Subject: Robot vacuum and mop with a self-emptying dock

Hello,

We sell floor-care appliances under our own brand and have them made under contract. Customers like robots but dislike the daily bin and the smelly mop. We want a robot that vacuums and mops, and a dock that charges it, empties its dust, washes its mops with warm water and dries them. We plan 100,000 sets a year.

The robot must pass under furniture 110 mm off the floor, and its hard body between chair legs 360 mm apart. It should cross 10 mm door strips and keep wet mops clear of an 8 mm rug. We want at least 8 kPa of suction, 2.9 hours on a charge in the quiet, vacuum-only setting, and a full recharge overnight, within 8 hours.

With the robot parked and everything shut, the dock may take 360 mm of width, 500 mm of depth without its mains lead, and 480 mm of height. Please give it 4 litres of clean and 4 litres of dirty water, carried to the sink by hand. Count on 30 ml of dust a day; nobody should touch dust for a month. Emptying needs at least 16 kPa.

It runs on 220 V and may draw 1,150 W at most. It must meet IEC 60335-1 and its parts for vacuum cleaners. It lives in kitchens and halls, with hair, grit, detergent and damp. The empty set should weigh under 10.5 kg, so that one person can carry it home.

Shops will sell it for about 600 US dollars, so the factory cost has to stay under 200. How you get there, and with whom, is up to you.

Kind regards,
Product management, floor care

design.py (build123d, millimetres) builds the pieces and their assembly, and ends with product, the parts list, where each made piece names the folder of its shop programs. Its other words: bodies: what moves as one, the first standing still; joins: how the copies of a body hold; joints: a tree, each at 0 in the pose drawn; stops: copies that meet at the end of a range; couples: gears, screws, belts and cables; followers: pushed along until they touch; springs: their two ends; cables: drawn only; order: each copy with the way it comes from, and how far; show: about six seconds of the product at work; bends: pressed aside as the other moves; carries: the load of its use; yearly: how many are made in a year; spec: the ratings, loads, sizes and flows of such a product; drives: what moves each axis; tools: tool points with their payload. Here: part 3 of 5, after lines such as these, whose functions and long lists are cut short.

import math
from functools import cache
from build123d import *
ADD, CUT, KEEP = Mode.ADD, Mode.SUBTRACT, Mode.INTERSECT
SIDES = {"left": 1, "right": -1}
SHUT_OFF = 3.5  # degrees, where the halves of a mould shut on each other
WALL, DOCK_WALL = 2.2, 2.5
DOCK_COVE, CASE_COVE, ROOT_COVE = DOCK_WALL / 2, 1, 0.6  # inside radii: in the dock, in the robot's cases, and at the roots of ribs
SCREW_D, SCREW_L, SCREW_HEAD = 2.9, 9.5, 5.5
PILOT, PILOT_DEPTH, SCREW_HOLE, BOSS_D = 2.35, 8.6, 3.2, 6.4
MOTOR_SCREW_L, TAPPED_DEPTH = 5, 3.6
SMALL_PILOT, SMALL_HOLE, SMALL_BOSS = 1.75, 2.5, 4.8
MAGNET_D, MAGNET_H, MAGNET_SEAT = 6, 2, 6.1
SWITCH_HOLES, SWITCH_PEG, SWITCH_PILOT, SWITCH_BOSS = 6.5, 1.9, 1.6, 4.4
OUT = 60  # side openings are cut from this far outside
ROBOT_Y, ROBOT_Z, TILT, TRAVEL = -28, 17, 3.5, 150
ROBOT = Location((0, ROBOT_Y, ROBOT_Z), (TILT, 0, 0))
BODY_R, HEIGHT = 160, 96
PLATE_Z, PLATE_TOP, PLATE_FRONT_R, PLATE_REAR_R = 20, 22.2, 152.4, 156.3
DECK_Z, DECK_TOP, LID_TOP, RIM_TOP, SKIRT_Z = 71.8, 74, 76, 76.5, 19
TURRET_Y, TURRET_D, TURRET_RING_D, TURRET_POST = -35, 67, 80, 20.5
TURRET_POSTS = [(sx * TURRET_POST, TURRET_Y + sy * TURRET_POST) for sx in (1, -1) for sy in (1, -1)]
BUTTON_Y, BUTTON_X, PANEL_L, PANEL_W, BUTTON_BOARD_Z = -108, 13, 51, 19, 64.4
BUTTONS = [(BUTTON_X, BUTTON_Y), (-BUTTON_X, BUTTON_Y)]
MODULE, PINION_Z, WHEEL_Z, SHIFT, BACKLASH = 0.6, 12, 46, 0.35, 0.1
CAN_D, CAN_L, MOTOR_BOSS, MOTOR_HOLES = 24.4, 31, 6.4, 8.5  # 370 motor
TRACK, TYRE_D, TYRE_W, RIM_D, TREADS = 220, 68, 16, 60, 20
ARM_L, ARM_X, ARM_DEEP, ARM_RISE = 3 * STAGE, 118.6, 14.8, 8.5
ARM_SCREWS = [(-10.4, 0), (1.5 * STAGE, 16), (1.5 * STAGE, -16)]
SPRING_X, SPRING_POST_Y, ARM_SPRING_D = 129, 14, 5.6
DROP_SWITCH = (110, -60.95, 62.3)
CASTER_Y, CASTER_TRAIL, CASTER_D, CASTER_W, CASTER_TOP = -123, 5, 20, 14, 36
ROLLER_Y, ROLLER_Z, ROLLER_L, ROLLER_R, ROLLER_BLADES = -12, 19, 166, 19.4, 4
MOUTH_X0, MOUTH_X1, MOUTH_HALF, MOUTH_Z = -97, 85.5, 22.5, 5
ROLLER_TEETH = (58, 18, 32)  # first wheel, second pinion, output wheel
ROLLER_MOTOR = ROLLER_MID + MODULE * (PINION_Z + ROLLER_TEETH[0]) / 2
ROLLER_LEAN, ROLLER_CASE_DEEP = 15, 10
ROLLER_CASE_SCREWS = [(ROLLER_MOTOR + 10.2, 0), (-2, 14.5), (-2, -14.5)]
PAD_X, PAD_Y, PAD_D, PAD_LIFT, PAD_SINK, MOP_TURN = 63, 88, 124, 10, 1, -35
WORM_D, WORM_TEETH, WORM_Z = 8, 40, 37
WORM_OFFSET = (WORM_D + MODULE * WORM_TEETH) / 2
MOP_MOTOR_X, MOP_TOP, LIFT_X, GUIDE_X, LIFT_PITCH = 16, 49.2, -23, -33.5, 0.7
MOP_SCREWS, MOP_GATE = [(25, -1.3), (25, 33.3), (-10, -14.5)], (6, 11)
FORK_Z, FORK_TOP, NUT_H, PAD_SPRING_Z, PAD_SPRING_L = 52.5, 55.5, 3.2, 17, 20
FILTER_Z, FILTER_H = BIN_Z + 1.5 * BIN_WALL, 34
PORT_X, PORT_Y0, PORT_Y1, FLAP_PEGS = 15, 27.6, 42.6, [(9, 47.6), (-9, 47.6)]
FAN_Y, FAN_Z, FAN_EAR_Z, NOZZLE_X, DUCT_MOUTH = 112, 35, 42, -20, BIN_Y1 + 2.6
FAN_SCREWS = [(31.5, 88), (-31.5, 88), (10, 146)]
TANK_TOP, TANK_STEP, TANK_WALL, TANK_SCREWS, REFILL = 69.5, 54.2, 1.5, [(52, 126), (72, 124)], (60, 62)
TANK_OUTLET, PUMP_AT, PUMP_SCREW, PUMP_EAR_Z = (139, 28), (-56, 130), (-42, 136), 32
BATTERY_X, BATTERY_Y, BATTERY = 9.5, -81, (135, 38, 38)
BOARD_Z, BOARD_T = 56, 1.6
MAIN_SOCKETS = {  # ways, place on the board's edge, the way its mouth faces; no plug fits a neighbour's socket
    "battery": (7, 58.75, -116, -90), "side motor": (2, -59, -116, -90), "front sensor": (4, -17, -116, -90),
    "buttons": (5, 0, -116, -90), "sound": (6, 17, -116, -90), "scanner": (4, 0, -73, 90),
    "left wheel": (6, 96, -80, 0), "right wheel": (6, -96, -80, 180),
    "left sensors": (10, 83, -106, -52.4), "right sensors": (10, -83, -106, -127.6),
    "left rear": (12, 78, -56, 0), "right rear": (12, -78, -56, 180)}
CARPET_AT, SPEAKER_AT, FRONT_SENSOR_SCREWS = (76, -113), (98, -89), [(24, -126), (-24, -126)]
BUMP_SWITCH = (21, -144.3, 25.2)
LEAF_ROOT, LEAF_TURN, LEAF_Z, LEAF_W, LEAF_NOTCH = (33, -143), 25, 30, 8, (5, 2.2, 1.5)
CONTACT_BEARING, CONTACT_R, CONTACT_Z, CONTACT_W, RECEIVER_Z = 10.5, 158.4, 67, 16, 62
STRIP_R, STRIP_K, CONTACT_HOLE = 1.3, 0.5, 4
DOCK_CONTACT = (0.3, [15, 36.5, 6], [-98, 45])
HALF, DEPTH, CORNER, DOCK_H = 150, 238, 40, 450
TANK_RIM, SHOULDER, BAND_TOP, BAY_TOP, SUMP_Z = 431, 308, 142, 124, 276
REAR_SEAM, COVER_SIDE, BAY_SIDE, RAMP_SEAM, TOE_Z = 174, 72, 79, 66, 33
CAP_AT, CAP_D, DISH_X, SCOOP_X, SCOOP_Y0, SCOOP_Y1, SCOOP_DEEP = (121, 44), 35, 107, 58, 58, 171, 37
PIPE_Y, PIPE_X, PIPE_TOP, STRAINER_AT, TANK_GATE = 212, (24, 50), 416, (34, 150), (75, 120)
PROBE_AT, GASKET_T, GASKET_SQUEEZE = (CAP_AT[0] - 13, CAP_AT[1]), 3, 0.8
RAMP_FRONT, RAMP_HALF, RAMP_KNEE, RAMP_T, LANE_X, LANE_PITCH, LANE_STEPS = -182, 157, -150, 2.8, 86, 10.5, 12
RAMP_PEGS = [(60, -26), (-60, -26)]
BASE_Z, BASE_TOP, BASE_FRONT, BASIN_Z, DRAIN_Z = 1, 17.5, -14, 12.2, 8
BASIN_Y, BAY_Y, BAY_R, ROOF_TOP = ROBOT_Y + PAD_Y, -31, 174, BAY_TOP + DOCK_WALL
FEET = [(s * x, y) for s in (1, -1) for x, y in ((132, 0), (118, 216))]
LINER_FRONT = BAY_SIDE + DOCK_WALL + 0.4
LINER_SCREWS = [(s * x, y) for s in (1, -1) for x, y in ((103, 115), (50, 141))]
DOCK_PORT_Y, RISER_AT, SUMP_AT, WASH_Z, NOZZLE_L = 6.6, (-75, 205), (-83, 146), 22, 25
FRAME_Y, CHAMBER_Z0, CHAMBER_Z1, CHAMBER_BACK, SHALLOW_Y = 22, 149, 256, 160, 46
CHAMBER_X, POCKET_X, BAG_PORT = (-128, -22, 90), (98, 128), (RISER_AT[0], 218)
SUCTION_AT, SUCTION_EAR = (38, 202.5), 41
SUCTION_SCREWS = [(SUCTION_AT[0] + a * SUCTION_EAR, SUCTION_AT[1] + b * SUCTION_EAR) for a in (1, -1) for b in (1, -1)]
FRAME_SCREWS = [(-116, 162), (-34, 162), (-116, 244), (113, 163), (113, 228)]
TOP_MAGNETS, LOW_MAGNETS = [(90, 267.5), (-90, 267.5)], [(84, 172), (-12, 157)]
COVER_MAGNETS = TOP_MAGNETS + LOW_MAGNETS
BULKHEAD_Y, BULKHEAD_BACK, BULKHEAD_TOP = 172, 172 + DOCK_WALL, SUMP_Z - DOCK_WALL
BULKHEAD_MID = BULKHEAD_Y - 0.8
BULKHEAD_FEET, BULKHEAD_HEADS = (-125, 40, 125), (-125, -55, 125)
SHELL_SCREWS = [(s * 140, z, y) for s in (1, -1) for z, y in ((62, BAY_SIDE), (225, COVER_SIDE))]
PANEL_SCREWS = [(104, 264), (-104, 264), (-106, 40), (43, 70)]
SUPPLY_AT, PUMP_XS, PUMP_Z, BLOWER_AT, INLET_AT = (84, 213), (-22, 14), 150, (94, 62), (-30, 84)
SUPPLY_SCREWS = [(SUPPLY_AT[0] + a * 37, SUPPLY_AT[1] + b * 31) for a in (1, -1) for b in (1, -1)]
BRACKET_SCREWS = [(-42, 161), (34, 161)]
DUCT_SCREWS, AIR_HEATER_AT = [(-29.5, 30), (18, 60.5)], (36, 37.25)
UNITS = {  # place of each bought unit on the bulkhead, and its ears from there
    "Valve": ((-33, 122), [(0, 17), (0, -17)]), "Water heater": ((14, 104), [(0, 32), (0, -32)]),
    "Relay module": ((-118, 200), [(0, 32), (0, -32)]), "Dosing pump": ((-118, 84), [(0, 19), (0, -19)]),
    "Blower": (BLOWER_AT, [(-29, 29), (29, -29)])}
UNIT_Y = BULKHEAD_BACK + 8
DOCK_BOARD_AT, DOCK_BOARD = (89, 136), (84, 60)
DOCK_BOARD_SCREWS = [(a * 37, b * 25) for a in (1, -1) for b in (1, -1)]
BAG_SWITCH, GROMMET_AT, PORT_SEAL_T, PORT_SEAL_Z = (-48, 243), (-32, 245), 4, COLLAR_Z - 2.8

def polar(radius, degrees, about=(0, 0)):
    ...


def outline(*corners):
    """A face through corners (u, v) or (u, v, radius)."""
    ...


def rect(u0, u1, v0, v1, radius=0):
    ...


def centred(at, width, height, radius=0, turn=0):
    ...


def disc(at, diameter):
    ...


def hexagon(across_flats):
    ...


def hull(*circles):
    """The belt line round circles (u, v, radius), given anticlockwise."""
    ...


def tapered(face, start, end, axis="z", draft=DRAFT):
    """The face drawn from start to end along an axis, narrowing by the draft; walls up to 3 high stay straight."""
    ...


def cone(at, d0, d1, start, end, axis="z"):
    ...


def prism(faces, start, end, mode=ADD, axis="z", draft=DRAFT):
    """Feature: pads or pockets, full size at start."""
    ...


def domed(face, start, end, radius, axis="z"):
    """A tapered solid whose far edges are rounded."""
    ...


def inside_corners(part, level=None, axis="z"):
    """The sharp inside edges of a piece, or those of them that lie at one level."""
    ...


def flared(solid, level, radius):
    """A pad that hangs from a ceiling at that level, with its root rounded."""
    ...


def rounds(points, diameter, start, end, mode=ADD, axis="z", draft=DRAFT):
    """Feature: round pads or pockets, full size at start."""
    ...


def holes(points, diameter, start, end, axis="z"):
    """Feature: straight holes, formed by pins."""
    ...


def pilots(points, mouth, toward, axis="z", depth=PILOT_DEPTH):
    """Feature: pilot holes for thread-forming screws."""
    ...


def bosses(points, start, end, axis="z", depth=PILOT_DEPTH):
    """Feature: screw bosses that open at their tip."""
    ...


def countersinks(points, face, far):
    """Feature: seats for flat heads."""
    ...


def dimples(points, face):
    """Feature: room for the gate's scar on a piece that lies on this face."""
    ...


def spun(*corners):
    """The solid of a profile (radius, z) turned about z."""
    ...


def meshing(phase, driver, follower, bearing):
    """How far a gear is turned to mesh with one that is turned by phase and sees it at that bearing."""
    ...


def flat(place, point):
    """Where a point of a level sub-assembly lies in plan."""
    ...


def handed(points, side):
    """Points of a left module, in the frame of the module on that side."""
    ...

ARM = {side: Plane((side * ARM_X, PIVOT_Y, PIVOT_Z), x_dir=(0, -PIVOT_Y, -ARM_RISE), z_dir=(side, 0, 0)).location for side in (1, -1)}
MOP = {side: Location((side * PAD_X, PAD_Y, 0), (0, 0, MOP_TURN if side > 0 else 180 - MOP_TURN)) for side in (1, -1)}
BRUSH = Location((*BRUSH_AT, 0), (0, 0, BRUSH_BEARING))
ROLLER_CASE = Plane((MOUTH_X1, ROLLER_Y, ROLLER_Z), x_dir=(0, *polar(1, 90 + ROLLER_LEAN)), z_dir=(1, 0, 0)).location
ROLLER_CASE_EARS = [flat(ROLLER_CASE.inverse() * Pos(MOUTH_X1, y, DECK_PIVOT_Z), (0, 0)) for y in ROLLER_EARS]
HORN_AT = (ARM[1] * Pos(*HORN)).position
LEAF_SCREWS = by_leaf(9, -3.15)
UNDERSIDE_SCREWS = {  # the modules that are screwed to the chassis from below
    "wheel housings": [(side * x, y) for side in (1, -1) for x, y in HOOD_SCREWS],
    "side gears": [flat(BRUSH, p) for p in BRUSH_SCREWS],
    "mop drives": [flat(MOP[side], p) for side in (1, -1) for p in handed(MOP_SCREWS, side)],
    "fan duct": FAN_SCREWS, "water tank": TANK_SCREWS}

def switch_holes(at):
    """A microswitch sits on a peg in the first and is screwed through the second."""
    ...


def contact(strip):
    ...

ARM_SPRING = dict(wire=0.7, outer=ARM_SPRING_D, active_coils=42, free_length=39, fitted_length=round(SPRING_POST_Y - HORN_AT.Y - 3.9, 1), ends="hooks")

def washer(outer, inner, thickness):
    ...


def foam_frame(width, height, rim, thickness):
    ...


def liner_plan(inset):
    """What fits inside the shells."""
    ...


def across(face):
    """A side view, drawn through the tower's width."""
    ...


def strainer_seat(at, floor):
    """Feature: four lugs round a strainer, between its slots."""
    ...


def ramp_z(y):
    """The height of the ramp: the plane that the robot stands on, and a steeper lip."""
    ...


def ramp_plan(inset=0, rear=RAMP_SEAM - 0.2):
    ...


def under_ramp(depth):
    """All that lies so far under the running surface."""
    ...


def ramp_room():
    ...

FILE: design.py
def make_ramp():
    rear = BASE_FRONT - 0.3
    wing = outline((RAMP_FRONT - 1, 0), (RAMP_SEAM, 0), (RAMP_SEAM, TOE_Z), (47, TOE_Z - 1, 12), (28, ramp_z(28) + 1, 20),
                   *((y, ramp_z(y)) for y in (-10, RAMP_KNEE, RAMP_FRONT - 1)))
    with BuildPart() as ramp:
        prism(ramp_plan(), 0, TOE_Z + 1)
        add(across(wing), mode=KEEP)
        add(ramp_room(), mode=CUT)
        prism((ramp_plan(2.5, 80) & rect(-170, 170, rear, 70)).face(), TOE_Z + 1, 0, CUT, draft=0.5)
        # ribs and pegs underneath
        ribs = [tapered(centred((x, (RAMP_FRONT + rear) / 2 + 4), 2, rear - RAMP_FRONT - 10), 18, 0) for x in (-132, -110, -86, -40, 0, 40, 86, 110, 132)]
        ribs += [tapered(centred((0, y), 2 * HALF + 1, 2), 18, 0) for y in (-50, -100, -140)]
        add([rib & under_ramp(1) for rib in ribs] + [cone(at, 8.3, 8.04, 17, 1) & under_ramp(1) for at in RAMP_PEGS])
        rounds(RAMP_PEGS, 4.6, 1, 14, CUT)
        # kerbs that centre the wheels
        prism([rect(side * (TRACK - TYRE_W - 0.7) / 2, side * (TRACK - TYRE_W - 5.5) / 2, ROBOT_Y - 10, rear - 1) for side in (1, -1)], ROBOT_Z - 1, ROBOT_Z + 2.6)
        # chocks that keep the robot against the contacts
        chock = outline(*((ROBOT_Y + dy, ramp_z(ROBOT_Y + dy) + rise) for dy, rise in ((-16, -0.5), (-8, -0.5), (-9, 1), (-11, 1))))
        add([tapered(chock, side * (TRACK - TYRE_W) / 2, side * (TRACK + TYRE_W) / 2, "x", 0) for side in (1, -1)])
        # the two treaded lanes
        steps = [RAMP_FRONT + 7 + k * LANE_PITCH for k in range(LANE_STEPS)]
        teeth = [outline((y, ramp_z(y) + 0.5), (y + 0.5, ramp_z(y) - 0.1), (y + LANE_PITCH - 2.2, ramp_z(y + LANE_PITCH - 2.2) - 1.1), (y + LANE_PITCH - 1.2, ramp_z(y + LANE_PITCH) + 0.5)) for y in steps]
        add([tapered(tooth, side * LANE_X, side * (RAMP_HALF + 1), "x", 0) for tooth in teeth for side in (1, -1)], mode=CUT)
    return ramp.part


# ---------------------------------------------------------------- dock: inside

def basin(grow=0):
    return [*(disc((side * PAD_X, BASIN_Y), PAD_D + 1 + 2 * grow) for side in (1, -1)), rect(-21, 21, BASIN_Y - 30 - grow, BASIN_Y + 40 + grow)]


def drain(grow=0):
    """The sunk channel from under the tray's sieve to the strainer."""
    x0, x1, x2, y0, y1, y2 = SUMP_AT[0] - 10 - grow, SUMP_AT[0] + 10 + grow, SUMP_AT[0] + 18 + grow, BASIN_Y + 41 - grow, BASIN_Y + 57 + grow, SUMP_AT[1] + 10 + grow
    return outline((x0, y0, 3 + grow), (x2, y0, 3 + grow), (x2, y1, 3 + grow), (x1, y1, 4.5 - grow), (x1, y2, 3 + grow), (x0, y2, 3 + grow))


def low_duct(grow=0):
    """From the floor port, under the basin, to the foot of the riser."""
    x, y = RISER_AT
    corners = [(-19, -5), (19, -5), (32, 30), (32, 160), (x + 13, y + 16), (x - 16, y + 16), (x - 16, y - 9), (-32, 150), (-32, 30)]
    face = outline(*((*corner, 4) for corner in corners))
    return Face(face.outer_wire().offset_2d(grow)) if grow else face


def above_floor(height):
    """All that lies higher than this over the plane that the robot stands on."""
    return ROBOT * Solid.make_box(400, 400, 60, Plane((-200, -200, height)))


def floor_port(grow, foot):
    """Ends under the seal, parallel to the robot's belly."""
    return tapered(centred((0, DOCK_PORT_Y), 2 * PORT_X + 2 * grow, PORT_Y1 - PORT_Y0 + 2 * grow, 2 + grow), foot, 30) - above_floor(PORT_SEAL_Z)

def make_dock_base():
    ceiling = BASE_TOP - DOCK_WALL
    body = lambda i: outline((i - 144.6, BASE_FRONT + i, 4 - i), (144.6 - i, BASE_FRONT + i, 4 - i), (145.4 - i, DEPTH - 3 - i, CORNER - 3 - i), (i - 145.4, DEPTH - 3 - i, CORNER - 3 - i))
    with BuildPart() as base:
        prism(body(0), BASE_Z, BASE_TOP)
        add(domed(body(DOCK_WALL), BASE_Z, ceiling, DOCK_COVE), mode=CUT)
        sunk = [(face, BASIN_Z) for face in basin(DOCK_WALL)] + [(drain(DOCK_WALL), DRAIN_Z)]
        add([flared(domed(face, ceiling, floor - WALL, DOCK_COVE + WALL), ceiling, DOCK_COVE) for face, floor in sunk])
        prism([centred((92, 110.5), 2, 246)] + [centred((side * 88.2, y), 110.4, 2) for side in (1, -1) for y in (60, 128)], ceiling, 3)
        add(tapered(low_duct(2), ceiling, BASE_Z + 1.6) - tapered(low_duct(), BASE_Z + 1.6, ceiling))
        fillet([edge for edge in inside_corners(base.part) if edge.bounding_box().max.Z > 4], ROOT_COVE)
        add([domed(face, BASE_TOP, BASIN_Z, DOCK_COVE) for face in basin()] + [domed(drain(), BASE_TOP, DRAIN_Z, DOCK_COVE)], mode=CUT)
        strainer_seat(SUMP_AT, DRAIN_Z)
        # the floor port and the riser's spigot
        add(floor_port(3.2, BASE_TOP))
        fillet(inside_corners(base.part, BASE_TOP), DOCK_COVE)
        add(floor_port(0, ceiling), mode=CUT)
        rounds([RISER_AT], 31.9, BASE_TOP, BASE_TOP + 12)
        rounds([RISER_AT], 28, ceiling, BASE_TOP + 12, CUT)
        # tongues for the ramp, and seats of the feet
        prism([rect(x - 8, x + 8, y - 8, BASE_FRONT + 1.5, 1) for x, y in RAMP_PEGS], BASE_Z, BASE_Z + 3)
        holes(RAMP_PEGS, 8, BASE_Z, BASE_Z + 3)
        add([flared(tapered(disc(at, 11), ceiling, 3), ceiling, ROOT_COVE) for at in FEET])
        add([domed(disc(at, 6.4), 3, ceiling, ROOT_COVE) for at in FEET], mode=CUT)
        holes(LINER_SCREWS, SCREW_HEAD, ceiling - DOCK_COVE, ceiling)
        countersinks(LINER_SCREWS + [(x, BULKHEAD_MID) for x in BULKHEAD_FEET], ceiling, BASE_TOP)
    return base.part


def make_duct_cover():
    with BuildPart() as cover:
        prism(low_duct(2), BASE_Z, BASE_Z + 1.6)
        prism((low_duct(-0.1) - low_duct(-1.3)).face(), BASE_Z + 1.6, BASE_Z + 2.6)
    return cover.part


def make_port_seal():
    return foam_frame(2 * PORT_X + 8, PORT_Y1 - PORT_Y0 + 8, 4, PORT_SEAL_T)


def make_wash_tray():
    """The pads are scrubbed on its ribs, and the water leaves through its sieve."""
    floor = BASIN_Z + 1.8
    with BuildPart() as tray:
        add([domed(face, BASE_TOP - 0.3, BASIN_Z, 2.7) for face in basin(-0.5)])
        add([domed(face, BASE_TOP - 0.3, floor, 0.9) for face in basin(-2.3)], mode=CUT)
        for side in (1, -1):
            with Locations((side * PAD_X, BASIN_Y)), PolarLocations(0, 6):
                prism(rect(15, 55, -1.1, 1.1, 1), floor, 28)
        fillet(inside_corners(tray.part, floor), ROOT_COVE)
        add(above_floor(-0.05), mode=CUT)
        holes([(SUMP_AT[0] + 5 * a, BASIN_Y + 44 + 5 * b) for a in range(1, 4) for b in range(3)], 3, BASIN_Z, floor)
    return tray.part


REFILL_POINT = (ROBOT * Pos(REFILL[0], 142.6, REFILL[1])).position
NOZZLES = [(REFILL[0], REFILL_POINT.Y, REFILL_POINT.Z), (PAD_X, 123.5, WASH_Z), (-PAD_X, 123.5, WASH_Z)]
BEACON_Z = round((ROBOT * Pos(0, BODY_R, RECEIVER_Z)).position.Z)
DOCK_CONTACTS = {side: Location((0, ROBOT_Y, ROOF_TOP), (0, 0, 90 - side * CONTACT_BEARING)) * Pos(143.2, 0) for side in (1, -1)}
DOCK_CONTACT_SCREWS = [flat(place, (CONTACT_HOLE, 0)) for place in DOCK_CONTACTS.values()]


def liner_ports():
    """Holes for the three nozzles and the beacon."""
    return [*(cone((x, z), 5.1, 5.1, 140 + OUT, 127, "y") for x, _, z in NOZZLES), tapered(centred((0, BEACON_Z), 16.15, 8.15), 140 + OUT, 140, "y", 0)]


def bay_drum():
    return cone((0, BAY_Y), 2 * (BAY_R + DOCK_WALL), 2 * (BAY_R + DOCK_WALL) - 2.3, BASE_TOP, ROOF_TOP)


def bay_mouth():
    return tapered(rect(-200, 200, -250, LINER_FRONT + 2), BASE_TOP, BAY_TOP)


def make_bay_liner():
    with BuildPart() as liner:
        add(bay_drum())
        rounds(LINER_SCREWS, BOSS_D + 0.6, BASE_TOP, BASE_TOP + 10)
        add(domed(disc((0, BAY_Y), 2 * BAY_R), BASE_TOP, BAY_TOP, DOCK_COVE), mode=CUT)
        add(bay_mouth(), mode=CUT)
        prism(rect(-200, 200, -250, LINER_FRONT), BAY_TOP, ROOF_TOP, CUT)
        prism((liner_plan(2.9) & rect(-HALF, HALF, 0, LINER_FRONT)).face(), BAY_TOP, ROOF_TOP)
        pilots(LINER_SCREWS, BASE_TOP, BAY_TOP)
        prism(rect(-24, 24, 135, 150), BASE_TOP, 41, CUT)  # drying air
        rounds(DOCK_CONTACT_SCREWS, SMALL_BOSS + 0.4, BAY_TOP, BAY_TOP - 5)
        holes(DOCK_CONTACT_SCREWS, SMALL_PILOT, BAY_TOP - 5, ROOF_TOP)
        prism([Pos(0, 0, -ROOF_TOP) * place * rect(10, 18.2, -CONTACT_W / 2 - 0.5, CONTACT_W / 2 + 0.5) for place in DOCK_CONTACTS.values()], BAY_TOP, ROOF_TOP, CUT)
        add(liner_ports(), mode=CUT)
    return liner.part


def make_dock_contact():
    return contact(DOCK_CONTACT)


def frame_boxes(grow=0):
    """The bag chamber, the pocket of the cleaning solution, and the air passage, whose back stays flat for the motor's seat."""
    x0, x1, x2 = CHAMBER_X
    box = lambda u0, u1, depth, radius: domed(rect(u0 - grow, u1 + grow, CHAMBER_Z0 - grow, CHAMBER_Z1 + grow, 3 + grow), FRAME_Y + grow, depth + grow, radius, "y")
    return [box(x0, x1, CHAMBER_BACK, DOCK_COVE + grow), box(*POCKET_X, CHAMBER_BACK, DOCK_COVE + grow), box(x1 - 12, x2, SHALLOW_Y, DOCK_COVE)]


def magnet_post_cores(grow=0):
    return [tapered(disc(at, 5 + grow), SHALLOW_Y + DOCK_WALL + 1, FRAME_Y + MAGNET_H + 2 - grow, "y") for at in LOW_MAGNETS]


def make_inner_frame():
    """Bag chamber, air passage to the suction motor, and the pocket of the cleaning solution."""
    back = FRAME_Y + DOCK_WALL
    with BuildPart() as frame:
        prism(rect(-132.5, 132.5, ROOF_TOP, BULKHEAD_TOP, 2), FRAME_Y, back, axis="y")
        add(frame_boxes(DOCK_WALL))
        fillet(inside_corners(frame.part, back, "y"), DOCK_COVE)
        add(frame_boxes(), mode=CUT)
        # seat and grille of the suction motor
        seat = SHALLOW_Y + DOCK_WALL
        add(cone(SUCTION_AT, 103.6, 103.4, seat, seat + 8, "y") - cone(SUCTION_AT, 99.4, 99.6, seat, seat + 8, "y"))
        rounds(SUCTION_SCREWS, BOSS_D, seat, seat + 8, axis="y")
        fillet(inside_corners(frame.part, seat, "y"), 1)
        pilots(SUCTION_SCREWS, seat + 8, seat, "y")
        holes([SUCTION_AT, *(polar(14, 60 * k, SUCTION_AT) for k in range(6))], 11, SHALLOW_Y, seat, "y")
        # rear wall: dust inlet, screws, the bag switch and the ways for its wire and the dosing hose
        outside, (peg, boss) = CHAMBER_BACK + DOCK_WALL, switch_holes(BAG_SWITCH)
        add(cone(BAG_PORT, 45, 44.9, outside, outside + 4, "y") - cone(BAG_PORT, 40.95, 41.05, outside, outside + 4, "y"))
        fillet(inside_corners(frame.part, outside, "y"), ROOT_COVE)
        holes([BAG_PORT], 36.5, CHAMBER_BACK, outside, "y")
        holes(FRAME_SCREWS, SCREW_HOLE, CHAMBER_BACK, outside, "y")
        holes([GROMMET_AT, (113, 246)], 5, CHAMBER_BACK, outside, "y")
        rounds([peg], SWITCH_PEG, CHAMBER_BACK, CHAMBER_BACK - 3, axis="y")
        rounds([boss], SWITCH_BOSS, outside, outside + 3.8, axis="y")
        rounds([boss], SWITCH_PILOT, CHAMBER_BACK, CHAMBER_BACK + 5, CUT, "y")
        prism(rect(6, 26, ROOF_TOP, ROOF_TOP + 11), FRAME_Y, back, CUT, "y")
        # seats of the cover's magnets
        rounds(TOP_MAGNETS, 9, back, back + 1.2, axis="y")
        rounds(LOW_MAGNETS, 9.4, SHALLOW_Y, FRAME_Y, axis="y")
        add(magnet_post_cores(), mode=CUT)
        holes(COVER_MAGNETS, MAGNET_SEAT, FRAME_Y, FRAME_Y + MAGNET_H, "y")
    return frame.part


def make_motor_housing():
    """Holds the suction motor between a foam ring and a rubber ring; z points to the rear."""
    ears = [(a * SUCTION_EAR, b * SUCTION_EAR) for a in (1, -1) for b in (1, -1)]
    with BuildPart() as housing:
        rounds([(0, 0)], 103.6, 0, 86)
        fillet(housing.edges().group_by(Axis.Z)[-1], DOCK_COVE + DOCK_WALL)
        prism([hull((*at, 5), (at[0] * 0.8, at[1] * 0.8, 9)) for at in ears], 0, DOCK_WALL)
        fillet(inside_corners(housing.part, DOCK_WALL), DOCK_COVE)
        rounds([(0, 0)], 99, 0, 83.5, CUT)
        add(cone((0, 0), 44.2, 44, 83.5, 77.5))
        fillet(inside_corners(housing.part, 83.5), DOCK_COVE)
        add(cone((0, 0), 39.8, 39.96, 83.5, 77.5), mode=CUT)
        fillet(inside_corners(housing.part, 83.5), ROOT_COVE)
        holes([polar(35, 30 * k) for k in range(12)], 13, 83.5, 86)
        holes(ears, SCREW_HOLE, 0, DOCK_WALL)
    return housing.part


def make_motor_mount():
    return washer(41.6, 24, 6)


def make_motor_gasket():
    return washer(80, 44, 4)


def bulkhead_pilots():
    return [*(cone((x, BULKHEAD_MID), PILOT, PILOT, BASE_TOP - OUT, BASE_TOP + PILOT_DEPTH) for x in BULKHEAD_FEET),
            *(cone((x, BULKHEAD_MID), PILOT, PILOT, BULKHEAD_TOP + OUT, BULKHEAD_TOP - PILOT_DEPTH) for x in BULKHEAD_HEADS)]


UNIT_SCREWS = [(at[0] + dx, at[1] + dz) for at, ears in UNITS.values() for dx, dz in ears]
BOARD_BOSSES = [(DOCK_BOARD_AT[0] + x, DOCK_BOARD_AT[1] + z) for x, z in DOCK_BOARD_SCREWS]
PUMP_D = 27


def make_bulkhead():
    """Carries the frame on its front and the pumps, heaters and electrics on its back."""
    front, back = BULKHEAD_Y, BULKHEAD_BACK
    with BuildPart() as wall:
        prism(rect(-146.9, 146.9, BASE_TOP, BULKHEAD_TOP), front, back, axis="y")
        prism([centred((x, BASE_TOP + 5), BOSS_D, 10) for x in BULKHEAD_FEET] + [centred((x, BULKHEAD_TOP - 5), BOSS_D, 10) for x in BULKHEAD_HEADS], front, front - 3.8, axis="y", draft=0)
        # forward: screw wells to the shell, bosses of the frame, stiffeners and the drying air's collar
        for x, z, y in SHELL_SCREWS:
            tip = y + DOCK_WALL + 10
            rounds([(x, z)], 12.8, front, tip, axis="y")
            rounds([(x, z)], 9.2, back, tip + 2.2, CUT, "y")
            holes([(x, z)], SCREW_HOLE, tip, tip + 2.2, "y")
        bosses(FRAME_SCREWS, front, CHAMBER_BACK + DOCK_WALL, "y")
        prism([centred((x, 80), 1.8, 116) for x in (-96, 84)] + [centred((0, 265), 230, 1.8)], front, front - 7, axis="y")
        prism(rect(-23, 23, 19, 40, 3), front, 145.8, axis="y")
        prism(rect(-21, 21, 21, 38, 1.2), back, 145.8, CUT, "y")
        # rearward: bosses of the units, the board and the panel, and the pumps' cradles
        bosses(UNIT_SCREWS + BOARD_BOSSES + PANEL_SCREWS + DUCT_SCREWS, back, UNIT_Y, "y")
        rounds(BRACKET_SCREWS, 7.6, back, back + PUMP_D - 0.1, axis="y")
        rounds(BRACKET_SCREWS, 3.8, front, back + PUMP_D - 10.5, CUT, "y")
        pilots(BRACKET_SCREWS, back + PUMP_D - 0.1, back, "y")
        prism([centred((x + way * 12.2, PUMP_Z + 16), 2, 24) for x in PUMP_XS for way in (1, -1)], back, back + 5.2, axis="y")
        prism([centred((x, PUMP_Z + rise), 12, 2) for x in PUMP_XS for rise in (-1, 57.1)], back, back + 9, axis="y")
        rounds(SUPPLY_SCREWS, 9, back, back + 1.5, axis="y")
        holes(SUPPLY_SCREWS, SCREW_HOLE, front, back + 1.5, "y")
        holes(SUPPLY_SCREWS, 6.2, front, front + 1, "y")
        # ways for the dust, the exhaust, hoses and cables
        holes([BAG_PORT], 39, front, back, "y")
        prism([rect(-40, 30, 224, 256, 6), rect(-88, -52, 60, 150, 6), rect(-48, 0, 66, 96, 6), rect(-138, -104, 116, 146, 6), rect(28, 44, 96, 150, 6)], front, back, CUT, "y")
        add(bulkhead_pilots(), mode=CUT)
    return wall.part


def make_pump_bracket():
    (x0, _), (x1, _) = BRACKET_SCREWS
    with BuildPart() as bracket:
        prism(rect(x0 - 6, x1 + 6, -10, 10, 3), 0, DOCK_WALL)
        prism([rect(x0 - 3, x1 + 3, way * 8, way * 10) for way in (1, -1)], DOCK_WALL, DOCK_WALL + 3)
        holes([(x0, 0), (x1, 0)], SCREW_HOLE, 0, DOCK_WALL)
    return bracket.part


def blower_window():
    return tapered(rect(50, 56 + OUT, 24.5, 50.5), BULKHEAD_BACK, BULKHEAD_BACK + 24.6, "y")


def heater_lead_notch():
    return tapered(centred((AIR_HEATER_AT[0], 55), 6.8, 4), BULKHEAD_BACK, BULKHEAD_BACK + 6, "y", SHUT_OFF)


def duct_ears(grow=0):
    return [hull((*at, 4 + grow), (at[0] * 0.7, 30 + (at[1] - 30) * 0.7, 6 + grow)) for at in DUCT_SCREWS]


def make_heater_duct():
    """Leads the blower's air through the heater to the bay."""
    back = BULKHEAD_BACK
    with BuildPart() as duct:
        add(domed(rect(-25.5, 54, 18.5, 56, 3.4), back, back + 30, 2 + CASE_COVE, "y"))
        prism(duct_ears(), UNIT_Y, UNIT_Y + 2.2, axis="y")
        add(domed(rect(-23.5, 52, 20.5, 54, 1.4), back, back + 28, CASE_COVE, "y"), mode=CUT)
        add(blower_window(), mode=CUT)
        prism(centred(AIR_HEATER_AT, 15.2, 32.8), back + 26, back + 28, CUT, "y")  # square seat of the heater
        prism([centred((AIR_HEATER_AT[0] + way * 8.3, z), 1.5, 3.6) for way in (1, -1) for z in (21.4, 53.1)], back + 28, back, axis="y")  # ribs that locate the heater
        add(heater_lead_notch(), mode=CUT)
        holes(DUCT_SCREWS, SCREW_HOLE, UNIT_Y, UNIT_Y + 2.2, "y")
    return duct.part


RISER_D, RISER_WALL, RISER_L = 36, 2, BAG_PORT[1] - 22 - BASE_TOP


def make_riser():
    return washer(RISER_D, RISER_D - 2 * RISER_WALL, RISER_L)


def elbow_bore():
    return cone((0, 0), 28.8, 27.8, -52, -7)


def make_dust_elbow():
    """From the riser into the bag; its origin is where the two axes meet."""
    reach = CHAMBER_BACK - RISER_AT[1]
    with BuildPart() as elbow:
        rounds([(0, 0)], 37, 0, 19, axis="y")
        rounds([(0, 0)], 37, 0, reach - 16, axis="y")
        rounds([(0, 0)], 31.9, 0, -34, draft=0)
        add(domed(disc((0, 0), 32.6), reach - 16, 17, CASE_COVE, "y"), mode=CUT)
        add(elbow_bore(), mode=CUT)
    return elbow.part


DECK_PORTS = [(side * x, PIPE_Y) for side in (1, -1) for x in PIPE_X]
PROBES = [(side * PROBE_AT[0], PROBE_AT[1]) for side in (1, -1)]


def make_tank_deck():
    with BuildPart() as deck:
        add(domed(liner_plan(2.9), SHOULDER - 1.5, BULKHEAD_TOP, DOCK_WALL + DOCK_COVE))
        add(domed(liner_plan(5.2), SHOULDER - 1.5, SUMP_Z, DOCK_COVE), mode=CUT)
        prism([centred((0, y), 220, 1.8) for y in (70, 125)] + [centred((x, 97), 1.8, 130) for x in (-96, 0, 96)], BULKHEAD_TOP, BULKHEAD_TOP - 6)
        fillet(inside_corners(deck.part, BULKHEAD_TOP), ROOT_COVE)
        rounds(DECK_PORTS, 21, BULKHEAD_TOP, BULKHEAD_TOP - 1.5)
        holes(DECK_PORTS, 13, BULKHEAD_TOP - 1.5, SUMP_Z)
        holes(DECK_PORTS, 18.4, SUMP_Z - 1.6, SUMP_Z)
        holes(PROBES, 8.2, BULKHEAD_TOP, SUMP_Z)
        dimples([(side * TANK_GATE[0], TANK_GATE[1]) for side in (1, -1)], SUMP_Z)
        countersinks([(x, BULKHEAD_MID) for x in BULKHEAD_HEADS], SUMP_Z, BULKHEAD_TOP)
    return deck.part


def make_tank_port():
    """Plugs into a standpipe from below, and takes a hose; its flange and bead hold it in the deck."""
    with BuildPart() as port:
        add(spun((2, -9), (3, -9), (3.2, -3.4), (6, -3.4), (7.1, -2), (7.1, -1.5), (6.45, -1.5), (6.45, 0.9), (9, 0.9), (9, 2.4), (6.95, 2.4), (6.9, 6.5), (5.6, 9), (3.8, 9),
                 (3.6, 0), (2, -1)))
    return port.part


# ---------------------------------------------------------------- bought parts, to their sizes

def screw(diameter, length, head, height):
    """Pan head with a cross recess, and a blunt end."""
    with BuildPart() as part:
        add(spun((0, height), (head * 0.36, height), (head / 2, height * 0.7), (head / 2, 0), (diameter / 2, 0),
                 (diameter / 2, 0.3 - length), (diameter / 2 - 0.3, -length), (0, -length)))
        prism([centred((0, 0), diameter, diameter / 4, 0, turn) for turn in (0, 90)], height, height * 0.35, CUT)
    return part.part


def make_screw():
    return screw(SCREW_D, SCREW_L, SCREW_HEAD, 2.4)


def make_long_screw():
    return screw(SCREW_D, 13, SCREW_HEAD, 2.4)


def make_small_screw():
    return screw(2.2, 6.5, 4.2, 1.8)


def make_motor_screw():
    return screw(3, MOTOR_SCREW_L, 5.6, 2.4)


def make_supply_screw():
    return screw(3, 6, 5.6, 2.4)


def make_side_motor_screw():
    return screw(2, 4, 4, 1.6)


def make_switch_screw():
    return screw(2, 10, 3.6, 1.4)


def make_washer_screw():
    with BuildPart() as part:
        add(make_screw())
        rounds([(0, 0)], 11, 0, 0.8)
    return part.part


def make_flat_screw():
    with BuildPart() as part:
        add(spun((0, 0), (SCREW_HEAD / 2, 0), (SCREW_D / 2, (SCREW_D - SCREW_HEAD) / 2), (SCREW_D / 2, 0.3 - SCREW_L), (SCREW_D / 2 - 0.3, -SCREW_L), (0, -SCREW_L)))
        prism([centred((0, 0), SCREW_D, 0.7, 0, turn) for turn in (0, 90)], 0, -1, CUT)
    return part.part


def dowel(diameter, length):
    with BuildPart() as pin:
        Cylinder(diameter / 2, length, align=(Align.CENTER, Align.CENTER, Align.MIN))
        chamfer(pin.edges().filter_by(GeomType.CIRCLE), min(diameter / 10, 0.3))
    return pin.part


def make_magnet():
    return dowel(MAGNET_D, MAGNET_H)


def make_lift_nut():
    with BuildPart() as nut:
        prism(hexagon(7), 0, NUT_H, draft=0)
        holes([(0, 0)], 4, 0, NUT_H)
    return nut.part


def o_ring(bore, cord):
    with BuildPart() as ring:
        Torus((bore + cord) / 2, cord / 2)
    return ring.part


def make_grommet():
    with BuildPart() as grommet:
        add(spun((0.8, -1), (3.3, -1), (3.3, 0), (2.7, 0), (2.7, DOCK_WALL), (3.3, DOCK_WALL), (3.3, DOCK_WALL + 1), (0.8, DOCK_WALL + 1)))
    return grommet.part


def make_foot():
    with BuildPart() as foot:
        add(cone((0, 0), 10, 8.4, 0, -3))
    return foot.part


def motor_can(length=CAN_L, thread=3, encoder=False):
    """The front face lies on z = 0; the shaft points to +z."""
    with BuildPart() as can:
        add(spun((1.05, 1.7), (MOTOR_BOSS / 2, 1.7), (MOTOR_BOSS / 2, 0), (CAN_D / 2 - 0.6, 0), (CAN_D / 2, -0.6), (CAN_D / 2, -length), (1.05, -length)))
        holes([(0, MOTOR_HOLES), (0, -MOTOR_HOLES)], thread, 0, -TAPPED_DEPTH)
        prism(centred((9, 0), 2, 4), -length, -length - 2.5)  # one block for the terminals
        if encoder:
            prism((disc((0, 0), 23) - disc((0, 0), 4)).face(), -length - 1.5, -length - 2.7)
            prism(centred((0, 9), 13, 3.6), -length - 2.7, -length - 5.6)
    return can.part


def motor_shaft(reach, length=CAN_L, encoder=False):
    with BuildPart() as shaft:
        rounds([(0, 0)], 2, -length - 3 * encoder, reach, draft=0)
        if encoder:
            rounds([(0, 0)], 12, -length - 3, -length - 5.5)
    return shaft.part


WORM_FROM, WORM_L, BRUSH_MOTOR_L = 8, 13, 12.3


def make_worm():
    """Module 0.6, one start, right-handed; a groove lies on +x at 8 from its end."""
    lead, tip, root = math.pi * MODULE, WORM_D / 2 + MODULE + 0.1, WORM_D / 2 - 1.25 * MODULE
    half = lambda r: lead / 4 + 0.08 + (r - WORM_D / 2) * math.tan(math.radians(20))
    section = Plane.XZ.location * outline((root, -half(root)), (tip, -half(tip)), (tip, half(tip)), (root, half(root)))
    turn = Solid.sweep(section, Wire([Edge.make_helix(lead, lead, WORM_D / 2)]), is_frenet=True)
    with BuildPart() as worm:
        add(Rot(0, 0, 90) * cone((0, 0), WORM_D + 2 * MODULE, WORM_D + 2 * MODULE, 0, WORM_L))
        for k in range(-5, 4):
            add(Pos(0, 0, MOP_MOTOR_X - WORM_FROM + k * lead) * turn, mode=CUT, clean=False)
        add(cone((0, 0), 1.98, 1.98, -1, WORM_L + 1), mode=CUT, clean=False)
    return worm.part


def make_lift_motor():
    """N20 with its gearbox; the lead screw leaves at z = 0."""
    with BuildPart() as motor:
        prism(centred((0, 0), 10, 12, 0.5), 0, -9, draft=0)
        prism((disc((0, 0), 12) & centred((0, 0), 10, 13)).face(), -9, -25, draft=0)
        holes([(0, 0)], 3.1, 0, -6)
    return motor.part


LIFT_SCREW_L = 20


def make_lift_screw():
    with BuildPart() as spindle:
        rounds([(0, 0)], 3, -5.9, 0.2, draft=0)
        rounds([(0, 0)], 4, 0.2, LIFT_SCREW_L, draft=0)
    return spindle.part


def make_scanner_base():
    with BuildPart() as base:
        rounds([(0, 0)], 68, DECK_Z - 2, DECK_Z)
        rounds([(0, 0)], 50, 56, DECK_Z - 2, draft=0)
        prism(hull((0, 10, 15), (0, 36, 12.6)), 63, DECK_Z - 2, draft=0)  # belt cover
        rounds([(0, 36)], CAN_D, 50, 63, draft=0)
        holes([(0, 0)], 20.1, 60, DECK_Z)
        holes([(x, y - TURRET_Y) for x, y in TURRET_POSTS], SCREW_HOLE, DECK_Z - 2, DECK_Z)
    return base.part


def make_scanner_head():
    with BuildPart() as head:
        add(spun((0, 60.1), (10, 60.1), (10, DECK_Z + 0.2), (23.5, DECK_Z + 0.2), (23.5, 92, 2), (0, 92)))
        holes([(-9, 83)], 6, -25, -17, "y")  # laser
        holes([(7, 83)], 9, -25, -17, "y")  # receiver
    return head.part


def make_fan_housing():
    nozzle = lambda i: centred((NOZZLE_X, 46), 22 - 2 * i, 18 - 2 * i, 1)
    ears = [(x, y - FAN_Y) for x, y in FAN_SCREWS]
    with BuildPart() as fan:
        add(spun((13, FAN_Z), (29.4, FAN_Z), (31.1, FAN_Z + 1.7), (31.1, 55.3), (29.4, 57), (18, 57), (18, 68), (0, 68), (0, 55), (13, 55)))
        prism(nozzle(0), 0, 33.5, axis="y", draft=0)
        prism([hull((*at, 4), (at[0] * 0.7, at[1] * 0.7, 5)) for at in ears], FAN_EAR_Z, FAN_EAR_Z + 2)
        holes([(0, 0)], 58, FAN_Z + 2, 55)
        prism(nozzle(1.5), 0, 33.5, CUT, "y", 0)
        holes([(0, 0)], 4.1, 55, 65)
        holes(ears, SCREW_HOLE, FAN_EAR_Z, FAN_EAR_Z + 2)
    return fan.part


def impeller(diameter, eye, z0, z1, shaft_end, vanes):
    """A back plate at z1 with vanes toward z0, on a 4 mm shaft."""
    way = math.copysign(1.2, z0 - z1)
    with BuildPart() as wheel:
        rounds([(0, 0)], diameter, z1, z1 + way)
        rounds([(0, 0)], 4, z1, shaft_end, draft=0)
        with PolarLocations(0, vanes):
            prism(outline((eye / 2, 0), (eye / 2 + 1, 0), polar(diameter / 2 - 0.6, 16), polar(diameter / 2 - 0.6, 19)), z1 + way, z0, draft=0)
    return wheel.part


def make_fan_impeller():
    return impeller(50, 22, FAN_Z + 3, 54.8, 64.9, 9)


def make_battery():
    """Eight 18650 cells and their protection board in a sleeve."""
    length, width, height = BATTERY
    with BuildPart() as pack:
        prism(rect(-width / 2, width / 2, 0, height, 9), -length / 2, length / 2, axis="x", draft=0)
    return pack.part


def make_battery_pad():
    with BuildPart() as pad:
        Box(120, 20, 2, align=(Align.CENTER, Align.CENTER, Align.MIN))
    return pad.part


def make_filter():
    with BuildPart() as frame:
        prism(centred((0, 0), 59.8, FILTER_H), 0, 10, draft=0)
        prism([outline((4 * k - 1.7, 0), (4 * k + 1.7, 0), (4 * k, 8)) for k in range(-6, 7)], -14.5, 14.5, CUT, "y", 0)
    return frame.part


def sensor(width, depth, z0, z1, eyes, face):
    """A potted module with an emitter and a receiver in one face."""
    with BuildPart() as module:
        prism(centred((0, 0), width, depth), z0, z1, draft=0)
        if face == "z":
            holes(eyes, 4, z0, z0 + 1.5)
        else:
            holes(eyes, 4, -depth / 2, 1.5 - depth / 2, "y")
    return module.part


def make_cliff_sensor():
    return sensor(18, 8, PLATE_Z + 1, 29, [(4, 0), (-4, 0)], "z")


def make_wall_sensor():
    return sensor(14, 5.5, PLATE_TOP, 54, [(3.5, 44), (-3.5, 44)], "y")


def make_infrared_module():
    return sensor(16, 10, -4, 4, [(4, 0), (-4, 0)], "y")


def make_front_sensor():
    with BuildPart() as module:
        prism(centred((0, 46), 52, 25, 3), -146, -133, axis="y", draft=0)
        holes([(-16, 46), (0, 46), (16, 46)], 8, -146, -144, "y")
        prism([hull((x, y, 3.6), (x * 0.8, -135, 3)) for x, y in FRONT_SENSOR_SCREWS], 34, 36)
        holes(FRONT_SENSOR_SCREWS, SCREW_HOLE, 34, 36)
    return module.part


def make_carpet_sensor():
    return dowel(16, 12)


def make_speaker():
    with BuildPart() as speaker:
        add(spun((0, 1.2), (12, 0.6), (12, 0), (14, 0), (14, 1.4), (11, 2.6), (6.75, 2.6), (6.75, 5), (0, 5)))
    return speaker.part


PUMP_BARBS = [(0, 6), (6, -4), (-6, -4)]


def make_drip_pump():
    with BuildPart() as pump:
        rounds([(0, 0)], 16, PLATE_TOP, 38, draft=0)
        rounds([(0, 0)], 22, 38, 48, draft=0)
        rounds(PUMP_BARBS, 2.6, 48, 51)
        ear = (PUMP_SCREW[0] - PUMP_AT[0], PUMP_SCREW[1] - PUMP_AT[1])
        prism(hull((*ear, 3.6), (0, 0, 6)), PUMP_EAR_Z, PUMP_EAR_Z + 2)
        holes([ear], SCREW_HOLE, PUMP_EAR_Z, PUMP_EAR_Z + 2)
    return pump.part


def fitting(diameter, length, barb, bore):
    """A round body from z = 0 down, and a barb on top."""
    with BuildPart() as body:
        add(spun((bore / 2, -length), (diameter / 2, -length), (diameter / 2, 0), (barb / 2 - 0.3, 0), (barb / 2 - 0.3, 1.5), (barb / 2, 1.5), (bore / 2 + 0.2, 4), (bore / 2, 4)))
    return body.part


def make_hose_barb():
    return fitting(4, 3, 2.8, 1.4)


def make_nozzle():
    return fitting(5, NOZZLE_L, 4.2, 2.4)


def make_strainer():
    with BuildPart() as strainer:
        add(fitting(12, 12, 5, 3.4))
        prism([centred((0, 0), 14, 2.4, 0, turn) for turn in (0, 90)], -12, -9.5, CUT)
    return strainer.part


def make_check_valve():
    """Its spigot enters the standpipe, and its barb points to -y."""
    with BuildPart() as valve:
        rounds([(0, 0)], 10, 0, -6, draft=0)
        rounds([(0, 0)], 14, 0, 14, draft=0)
        rounds([(0, 9)], 5, 0, -13, axis="y", draft=0)
        holes([(0, 0)], 3.4, -6, 11.5)
        holes([(0, 9)], 3, 0, -13, "y")
    return valve.part


def make_refill_valve():
    """A bead inside the tank, and outside a cup that seals round the dock's nozzle."""
    with BuildPart() as valve:
        add(spun((1.2, 0), (2.7, 0), (3.6, 1.2), (3.6, 1.6), (3.3, 1.6), (3.3, 7.1), (4.2, 7.1), (4.2, 11), (3.3, 11), (2.05, 8.6), (2.05, 7.6), (1.2, 7)))
    return valve.part


SWITCH_T, SWITCH_HINGE, SWITCH_SWING = 5.8, (-5.4, 5.5), 10.5


def make_switch_case():
    """13 x 6 microswitch on its broad side; the lever lies at +y."""
    with BuildPart() as case:
        prism(rect(-6.4, 6.4, -1.5, 5, 0.4), 0, SWITCH_T, draft=0)
        prism([centred((x, -3.2), 0.5, 3.6) for x in (-5.08, 0, 5.08)], 2.3, 3.5)
        prism(rect(-6.4, -4.4, 4.5, 6.4), 0, SWITCH_T, draft=0)
        prism(rect(-6.05, -4, 4.85, 7), 1.2, 4.6, CUT, draft=0)
        holes([SWITCH_HINGE], 0.7, 0, SWITCH_T)
        holes(switch_holes((0, 0)), 2.1, 0, SWITCH_T)
    return case.part


def make_switch_lever():
    """About its hinge, as it stands when free."""
    with BuildPart() as lever:
        rounds([(0, 0)], 1.2, 1.3, 4.5, draft=0)
        rounds([(0, 0)], 0.6, 0, SWITCH_T, draft=0)
        prism(Rot(0, 0, 11.5) * rect(0, 10.8, -0.15, 0.15), 1.3, 4.5, draft=0)
    return lever.part


def make_tact_switch():
    with BuildPart() as base:
        prism(centred((0, 0), 6, 6), 0, 3.6, draft=0)
        holes([(0, 0)], 3.6, 1.2, 3.6)
        holes([(0, 0)], 4.6, 1.2, 2.3)
    return base.part


def make_tact_plunger():
    with BuildPart() as plunger:
        rounds([(0, 0)], 3.5, 1.5, 7, draft=0)
        rounds([(0, 0)], 4.4, 1.5, 2.28)
    return plunger.part


def socket(ways):
    """JST PH, side entry, with its keyed plug; the mouth faces +x."""
    with BuildPart() as plug:
        prism(rect(-7, 0.5, -ways - 1, ways + 1), 0, 4.8, draft=0)
        prism(rect(0.5, 2.5, -ways - 0.8, ways + 0.8), 0.3, 4.5, draft=0)
        prism(rect(-3, 0.5, -ways + 1.5, ways - 1.5), 4.3, 4.8, CUT)
    return plug.part


def make_battery_socket():
    """JST XH, side entry, 7 ways, with its keyed plug; the mouth faces +x."""
    with BuildPart() as plug:
        prism(rect(-11, 0.5, -9.95, 9.95), 0, 6.1, draft=0)
        prism(rect(0.5, 2.5, -9.65, 9.65), 0.3, 5.7, draft=0)
        prism(rect(-4, 0.5, -5, 5), 5.5, 6.1, CUT)
    return plug.part


def upright_socket(ways):
    """JST PH, top entry, with its keyed plug."""
    with BuildPart() as plug:
        prism(centred((0, 0), 2 * ways + 2, 4.5), 0, 6, draft=0)
        prism(centred((0, 0), 2 * ways + 1.6, 4), 6, 8)
    return plug.part


def make_light_module():
    with BuildPart() as module:
        prism(centred((0, 0), 24, 8, 1), 0, 2.4)
    return module.part


def make_float():
    with BuildPart() as ring:
        add(spun((8.95, 0), (17, 0), (19, 2), (19, 18), (17, 20), (8.95, 20)))
    return ring.part


def make_level_probe():
    with BuildPart() as probe:
        add(spun((0, -4), (6, -4), (6, 0), (4, 0), (4, 148, 2), (0, 148)))
        prism([outline((way * 3.5, DOCK_WALL + 0.1), (way * 4.6, DOCK_WALL + 0.1), (way * 3.5, DOCK_WALL + 6)) for way in (1, -1)], -1.2, 1.2, axis="y", draft=0)
    return probe.part


def make_dust_bag():
    """The rubber lip in its card collar grips the elbow, and a tab holds the bag switch down."""
    (x0, x1, _), rear = CHAMBER_X, CHAMBER_BACK - 8
    with BuildPart() as bag:
        prism(rect(x0 + 4, x1 - 4, CHAMBER_Z0 + 4, CHAMBER_Z1 - 4, 12), FRAME_Y + 10, rear, axis="y", draft=0)
        prism(rect(x0 + 5.5, x1 - 5.5, CHAMBER_Z0 + 5.5, CHAMBER_Z1 - 5.5, 10.5), FRAME_Y + 11.5, rear - 3, CUT, "y", 0)
        holes([BAG_PORT], 35, rear - 3, rear, "y")
        prism(rect(BAG_SWITCH[0] - 7, BAG_SWITCH[0] + 2, BAG_SWITCH[1] - 7.9, BAG_SWITCH[1] - 5.9), rear, rear + 7, axis="y", draft=0)
    return bag.part


def make_solution_bottle():
    with BuildPart() as bottle:
        prism(rect(POCKET_X[0] + 1.6, POCKET_X[1] - 1.6, 0, 84, 4), 2, 122, axis="y", draft=0)
        rounds([(sum(POCKET_X) / 2, 96)], 18, 84, 98, draft=0)
    return bottle.part


def make_suction_motor():
    """z points to the rear, from the fan's inlet."""
    with BuildPart() as motor:
        add(spun((18, 0), (44, 0), (48, 4), (48, 31), (46, 33), (29, 33), (29, 74), (27, 76), (20, 76), (20, 82.7), (12, 82.7), (12, 88), (0, 88), (0, 20), (45, 20), (45, 2.9), (44.1, 2), (18, 2)))
        holes([(0, 0)], 4.1, 20, 70)
        holes([polar(38, 45 * k) for k in range(8)], 10, 20, 33)
    return motor.part


def make_suction_impeller():
    return impeller(84, 34, 3, 19.8, 69.9, 9)

def eared(name):
    """The two screw ears of a unit on the bulkhead, which is seen from behind."""
    ears = [(-dx, dz) for dx, dz in UNITS[name][1]]
    prism([hull((*at, 4.2), (at[0] * 0.6, at[1] * 0.6, 5)) for at in ears], UNIT_Y - BULKHEAD_BACK, UNIT_Y - BULKHEAD_BACK + 2)
    holes(ears, SCREW_HOLE, 0, 12)


def make_valve():
    with BuildPart() as valve:
        prism(centred((0, 0), 20, 26, 2), 0, 18, draft=0)
        rounds([(-6, 0), (0, 7), (6, 0)], 4, 18, 23, draft=0)
        eared("Valve")
    return valve.part


def make_water_heater():
    """Stands clear of the bulkhead on its ears."""
    with BuildPart() as heater:
        prism(centred((0, 0), 24, 56, 4), 3, 18, draft=0)
        rounds([(0, 20), (5, -20), (-5, -20)], 4, 18, 23, draft=0)
        rounds([(0, 0)], 16, 18, 24, draft=0)  # thermostat
        prism(centred((-9, 11), 0.8, 6.3), 18, 24, draft=0)  # earth tab
        eared("Water heater")
    return heater.part


def make_relay_module():
    with BuildPart() as module:
        prism(centred((0, 0), 28, 56, 2), 0, 10, draft=0)
        prism([centred((0, 17 * k), 20, 15) for k in (-1, 0, 1)], 10, 25, draft=0)
        eared("Relay module")
    return module.part


def make_dosing_pump():
    with BuildPart() as pump:
        rounds([(0, 0)], 30, 0, 18, draft=0)
        rounds([(-7, 0), (7, 0)], 2.8, 18, 22, draft=0)
        eared("Dosing pump")
    return pump.part


def make_blower():
    with BuildPart() as blower:
        rounds([(0, 0)], 74, 0, 24, draft=0)
        prism(rect(0, 43, -36.9, -12), 0, 24, draft=0)
        eared("Blower")
        holes([(0, 0)], 70, 6, 22)
        prism(rect(0, 43, -34.8, -14), 6, 22, CUT, draft=0)
        holes([(0, 0)], 46, 22, 24)
        holes([(0, 0)], 4.1, 1, 6)
    return blower.part


def make_blower_wheel():
    return impeller(60, 42, 21, 6.2, 1.1, 20)


def make_air_heater():
    with BuildPart() as heater:
        prism(centred((0, 0), 15, 32.6), 0, 28, draft=0)
        prism([rect(-8, 8, 4 * k - 1.4, 4 * k + 1.4) for k in range(-3, 4)], 3, 25, CUT, draft=0)
    return heater.part


def make_dock_pump():
    """370 diaphragm pump, ports up."""
    with BuildPart() as pump:
        rounds([(0, 0)], PUMP_D, 0, 32, draft=0)
        rounds([(0, 0)], PUMP_D - 1, 32, 56, draft=0)
        rounds([(6, 4), (-6, 4)], 4.4, 56, 62, draft=0)
    return pump.part


def make_power_supply():
    """Terminals at +x."""
    with BuildPart() as supply:
        prism(centred((0, 0), 99, 82), 0, 30, draft=0)
        prism(rect(32.5, 50, -25, 25), 16, 30, CUT, draft=0)
        rounds([(41, 9.5 * k) for k in range(-2, 3)], 6, 16, 18)
        holes([(-8.5 + 8 * (a - 3.5), 8 * (b - 3.5)) for a in range(8) for b in range(8)], 4.5, 29, 30)
        holes([(a * 37, b * 31) for a in (1, -1) for b in (1, -1)], 3, 0, TAPPED_DEPTH)
    return supply.part


def make_mains_inlet():
    """IEC 60320 C14 with a fuse drawer; its flange seats on z = 0."""
    with BuildPart() as inlet:
        prism(centred((0, 0), 31, 36, 2), 0, 3)
        prism(centred((0, 0), 27.1, 31.6, 2.3), 0, -24, draft=0)
        prism(outline((-12.3, -3.3), (12.3, -3.3), (12.3, 8.3), (7.3, 13.3), (-7.3, 13.3), (-12.3, 8.3)), 3, -13.5, CUT, draft=0)
        prism([centred(at, 2, 4) for at in ((-7, 3), (7, 3), (0, 7))], -13.5, 1.5, draft=0)
        prism([centred(at, 0.8, 6.3) for at in ((-7, 3), (7, 3), (0, 7))], -24, -32, draft=0)
        prism([outline((side * 13.2, -DOCK_WALL - 0.1), (side * 14.4, -DOCK_WALL - 0.1), (side * 13.2, -DOCK_WALL - 7)) for side in (1, -1)], -4, 4, axis="y", draft=0)
        prism(centred((0, -10.2), 23, 7), 3, 2.4, CUT)
    return inlet.part


# ---------------------------------------------------------------- where the copies sit

FLIP = Rot(180, 0, 0)
BOTH = (1, -1)


def seats(frame, points, z, down=False):
    """Places of screws whose heads bear at z; down: the head is underneath."""
    return [frame * Pos(x, y, z) * (FLIP if down else Pos()) for x, y, *_ in points]


def behind(at, y):
    """A place on an upright wall of the dock, whose z points to the rear."""
    return Plane((at[0], y, at[1]), x_dir=(-1, 0, 0), z_dir=(0, 1, 0)).location


def ahead(at, y):
    return Plane((at[0], y, at[1]), x_dir=(1, 0, 0), z_dir=(0, -1, 0)).location


ARMS = {side: ROBOT * ARM[side] for side in BOTH}
MOPS = {side: ROBOT * MOP[side] for side in BOTH}
WORMS = {side: MOPS[side] * Plane((MOP_MOTOR_X, side * WORM_OFFSET, WORM_Z), x_dir=(0, -side, 0), z_dir=(-1, 0, 0)).location for side in BOTH}
GEARBOX, SWEEPER = ROBOT * ROLLER_CASE, ROBOT * BRUSH
ROLLER = GEARBOX * Pos(0, 0, -MOUTH_X1)
IDLE_END = ROBOT * Plane((-ROLLER_L / 2, ROLLER_Y, ROLLER_Z), x_dir=(0, 1, 0), z_dir=(1, 0, 0)).location
CASTER = ROBOT * Pos(0, CASTER_Y)
CASTER_AXLE = CASTER * Plane((0, CASTER_TRAIL, CASTER_D / 2), x_dir=(0, 1, 0), z_dir=(1, 0, 0)).location
MAIN_BOARD, BUTTON_BOARD_AT = ROBOT * Pos(0, 0, BOARD_Z), ROBOT * Pos(0, BUTTON_Y, BUTTON_BOARD_Z)
KEYS = [ROBOT * Pos(x, y, BUTTON_BOARD_Z + BOARD_T) for x, y in BUTTONS]
SOCKETS = {name: MAIN_BOARD * Location((x, y, BOARD_T), (0, 0, facing)) for name, (_, x, y, facing) in MAIN_SOCKETS.items()}
CONTROLLER = behind(DOCK_BOARD_AT, UNIT_Y)
ON_BULKHEAD = {name: behind(at, BULKHEAD_BACK) for name, (at, _) in UNITS.items()}
SUCTION = behind(SUCTION_AT, SHALLOW_Y + DOCK_WALL + 2.8)
DOCK_PUMPS = [Pos(x, BULKHEAD_BACK + PUMP_D / 2, PUMP_Z) for x in PUMP_XS]
SWITCHES = [  # left and right drop switch, left and right bumper switch, bag switch: place, and how far the lever is pressed
    (ROBOT * Pos(*DROP_SWITCH), SWITCH_SWING),
    (ROBOT * Location((-DROP_SWITCH[0], DROP_SWITCH[1], DROP_SWITCH[2] + SWITCH_T), (0, 180, 0)), SWITCH_SWING),
    (ROBOT * Location((BUMP_SWITCH[0], BUMP_SWITCH[1], BUMP_SWITCH[2] + SWITCH_T), (180, 0, 0)), 0),
    (ROBOT * Location((-BUMP_SWITCH[0], *BUMP_SWITCH[1:]), (0, 0, 180)), 0),
    (ahead(BAG_SWITCH, CHAMBER_BACK) * Rot(0, 0, 180), SWITCH_SWING)]
SWITCH_SCREWS = [*(ROBOT * Pos(*switch_holes(at)[1], at[2] + SWITCH_T) for at in (DROP_SWITCH, BUMP_SWITCH, (-BUMP_SWITCH[0], *BUMP_SWITCH[1:]))),
                 ROBOT * Pos(-switch_holes(DROP_SWITCH)[1][0], DROP_SWITCH[1], DROP_SWITCH[2] + SWITCH_T)]
CAPS = {side: Pos(side * CAP_AT[0], CAP_AT[1]) for side in BOTH}
SPRING_ENDS = {side: [ROBOT * Pos(side * SPRING_X, HORN_AT.Y + 1.9 + length, HORN_AT.Z) for length in (0, ARM_SPRING["fitted_length"])] for side in BOTH}

# Each gear is turned so that its teeth lie in the gaps of the next
SECOND_TURN = meshing(0, WHEEL_Z, PINION_Z, 180)
FIRST_TURN = meshing(SECOND_TURN, WHEEL_Z, PINION_Z, 180)
MOTOR_TURN = meshing(FIRST_TURN, WHEEL_Z, PINION_Z, 180)
LOWER_TURN = meshing(0, WHEEL_Z, PINION_Z, 0)
UPPER_TURN = meshing(LOWER_TURN, WHEEL_Z, PINION_Z, 180)
BRUSH_MOTOR_TURN = meshing(UPPER_TURN, WHEEL_Z, PINION_Z, 0)
ROLLER_MID_TURN = meshing(0, ROLLER_TEETH[2], ROLLER_TEETH[1], 0)
ROLLER_MOTOR_TURN = meshing(ROLLER_MID_TURN, ROLLER_TEETH[0], PINION_Z, 0)
BRUSH_PARKED = 12 * 360 / WHEEL_Z  # the arms lie under the body, a whole number of teeth from the housing's axis

MOTOR_EARS = [(0, MOTOR_HOLES), (0, -MOTOR_HOLES)]
FASTENINGS = {  # name: kind of screw, body, places
    **{name: ("Flat screw", "robot", seats(ROBOT, points, PLATE_Z, True)) for name, points in UNDERSIDE_SCREWS.items()},
    **{f"{hand} arm cover": ("Flat screw", f"{hand} arm", seats(ARMS[s], ARM_SCREWS, ARM_DEEP + 2)) for hand, s in SIDES.items()},
    **{f"{hand} wheel motor": ("Motor screw", f"{hand} arm", seats(ARMS[s], MOTOR_EARS, 2)) for hand, s in SIDES.items()},
    **{f"{hand} mop motor": ("Motor screw", "robot", seats(WORMS[s], [(0, -s * MOTOR_HOLES)], 2.03)) for hand, s in SIDES.items()},
    **{f"{hand} mop cover": ("Screw", "robot", seats(MOPS[s], handed(MOP_SCREWS, s), MOP_TOP + WALL)) for hand, s in SIDES.items()},
    **{f"{hand} spindle": ("Washer screw", f"{hand} pad", seats(MOPS[s], [(0, 0)], FORK_TOP)) for hand, s in SIDES.items()},
    "caster": ("Washer screw", "caster fork", seats(CASTER, [(0, 0)], CASTER_TOP + 0.3)),
    "bumper springs": ("Washer screw", "robot", seats(ROBOT, LEAF_SCREWS, LEAF_Z + LEAF_W)),
    "roller motor": ("Motor screw", "roller deck", seats(GEARBOX * Pos(ROLLER_MOTOR, 0), MOTOR_EARS, 2)),
    "roller gear cover": ("Flat screw", "roller deck", seats(GEARBOX, ROLLER_CASE_SCREWS, ROLLER_CASE_DEEP + 2)),
    "roller gear case": ("Screw", "roller deck", seats(GEARBOX, ROLLER_CASE_EARS, 2)),
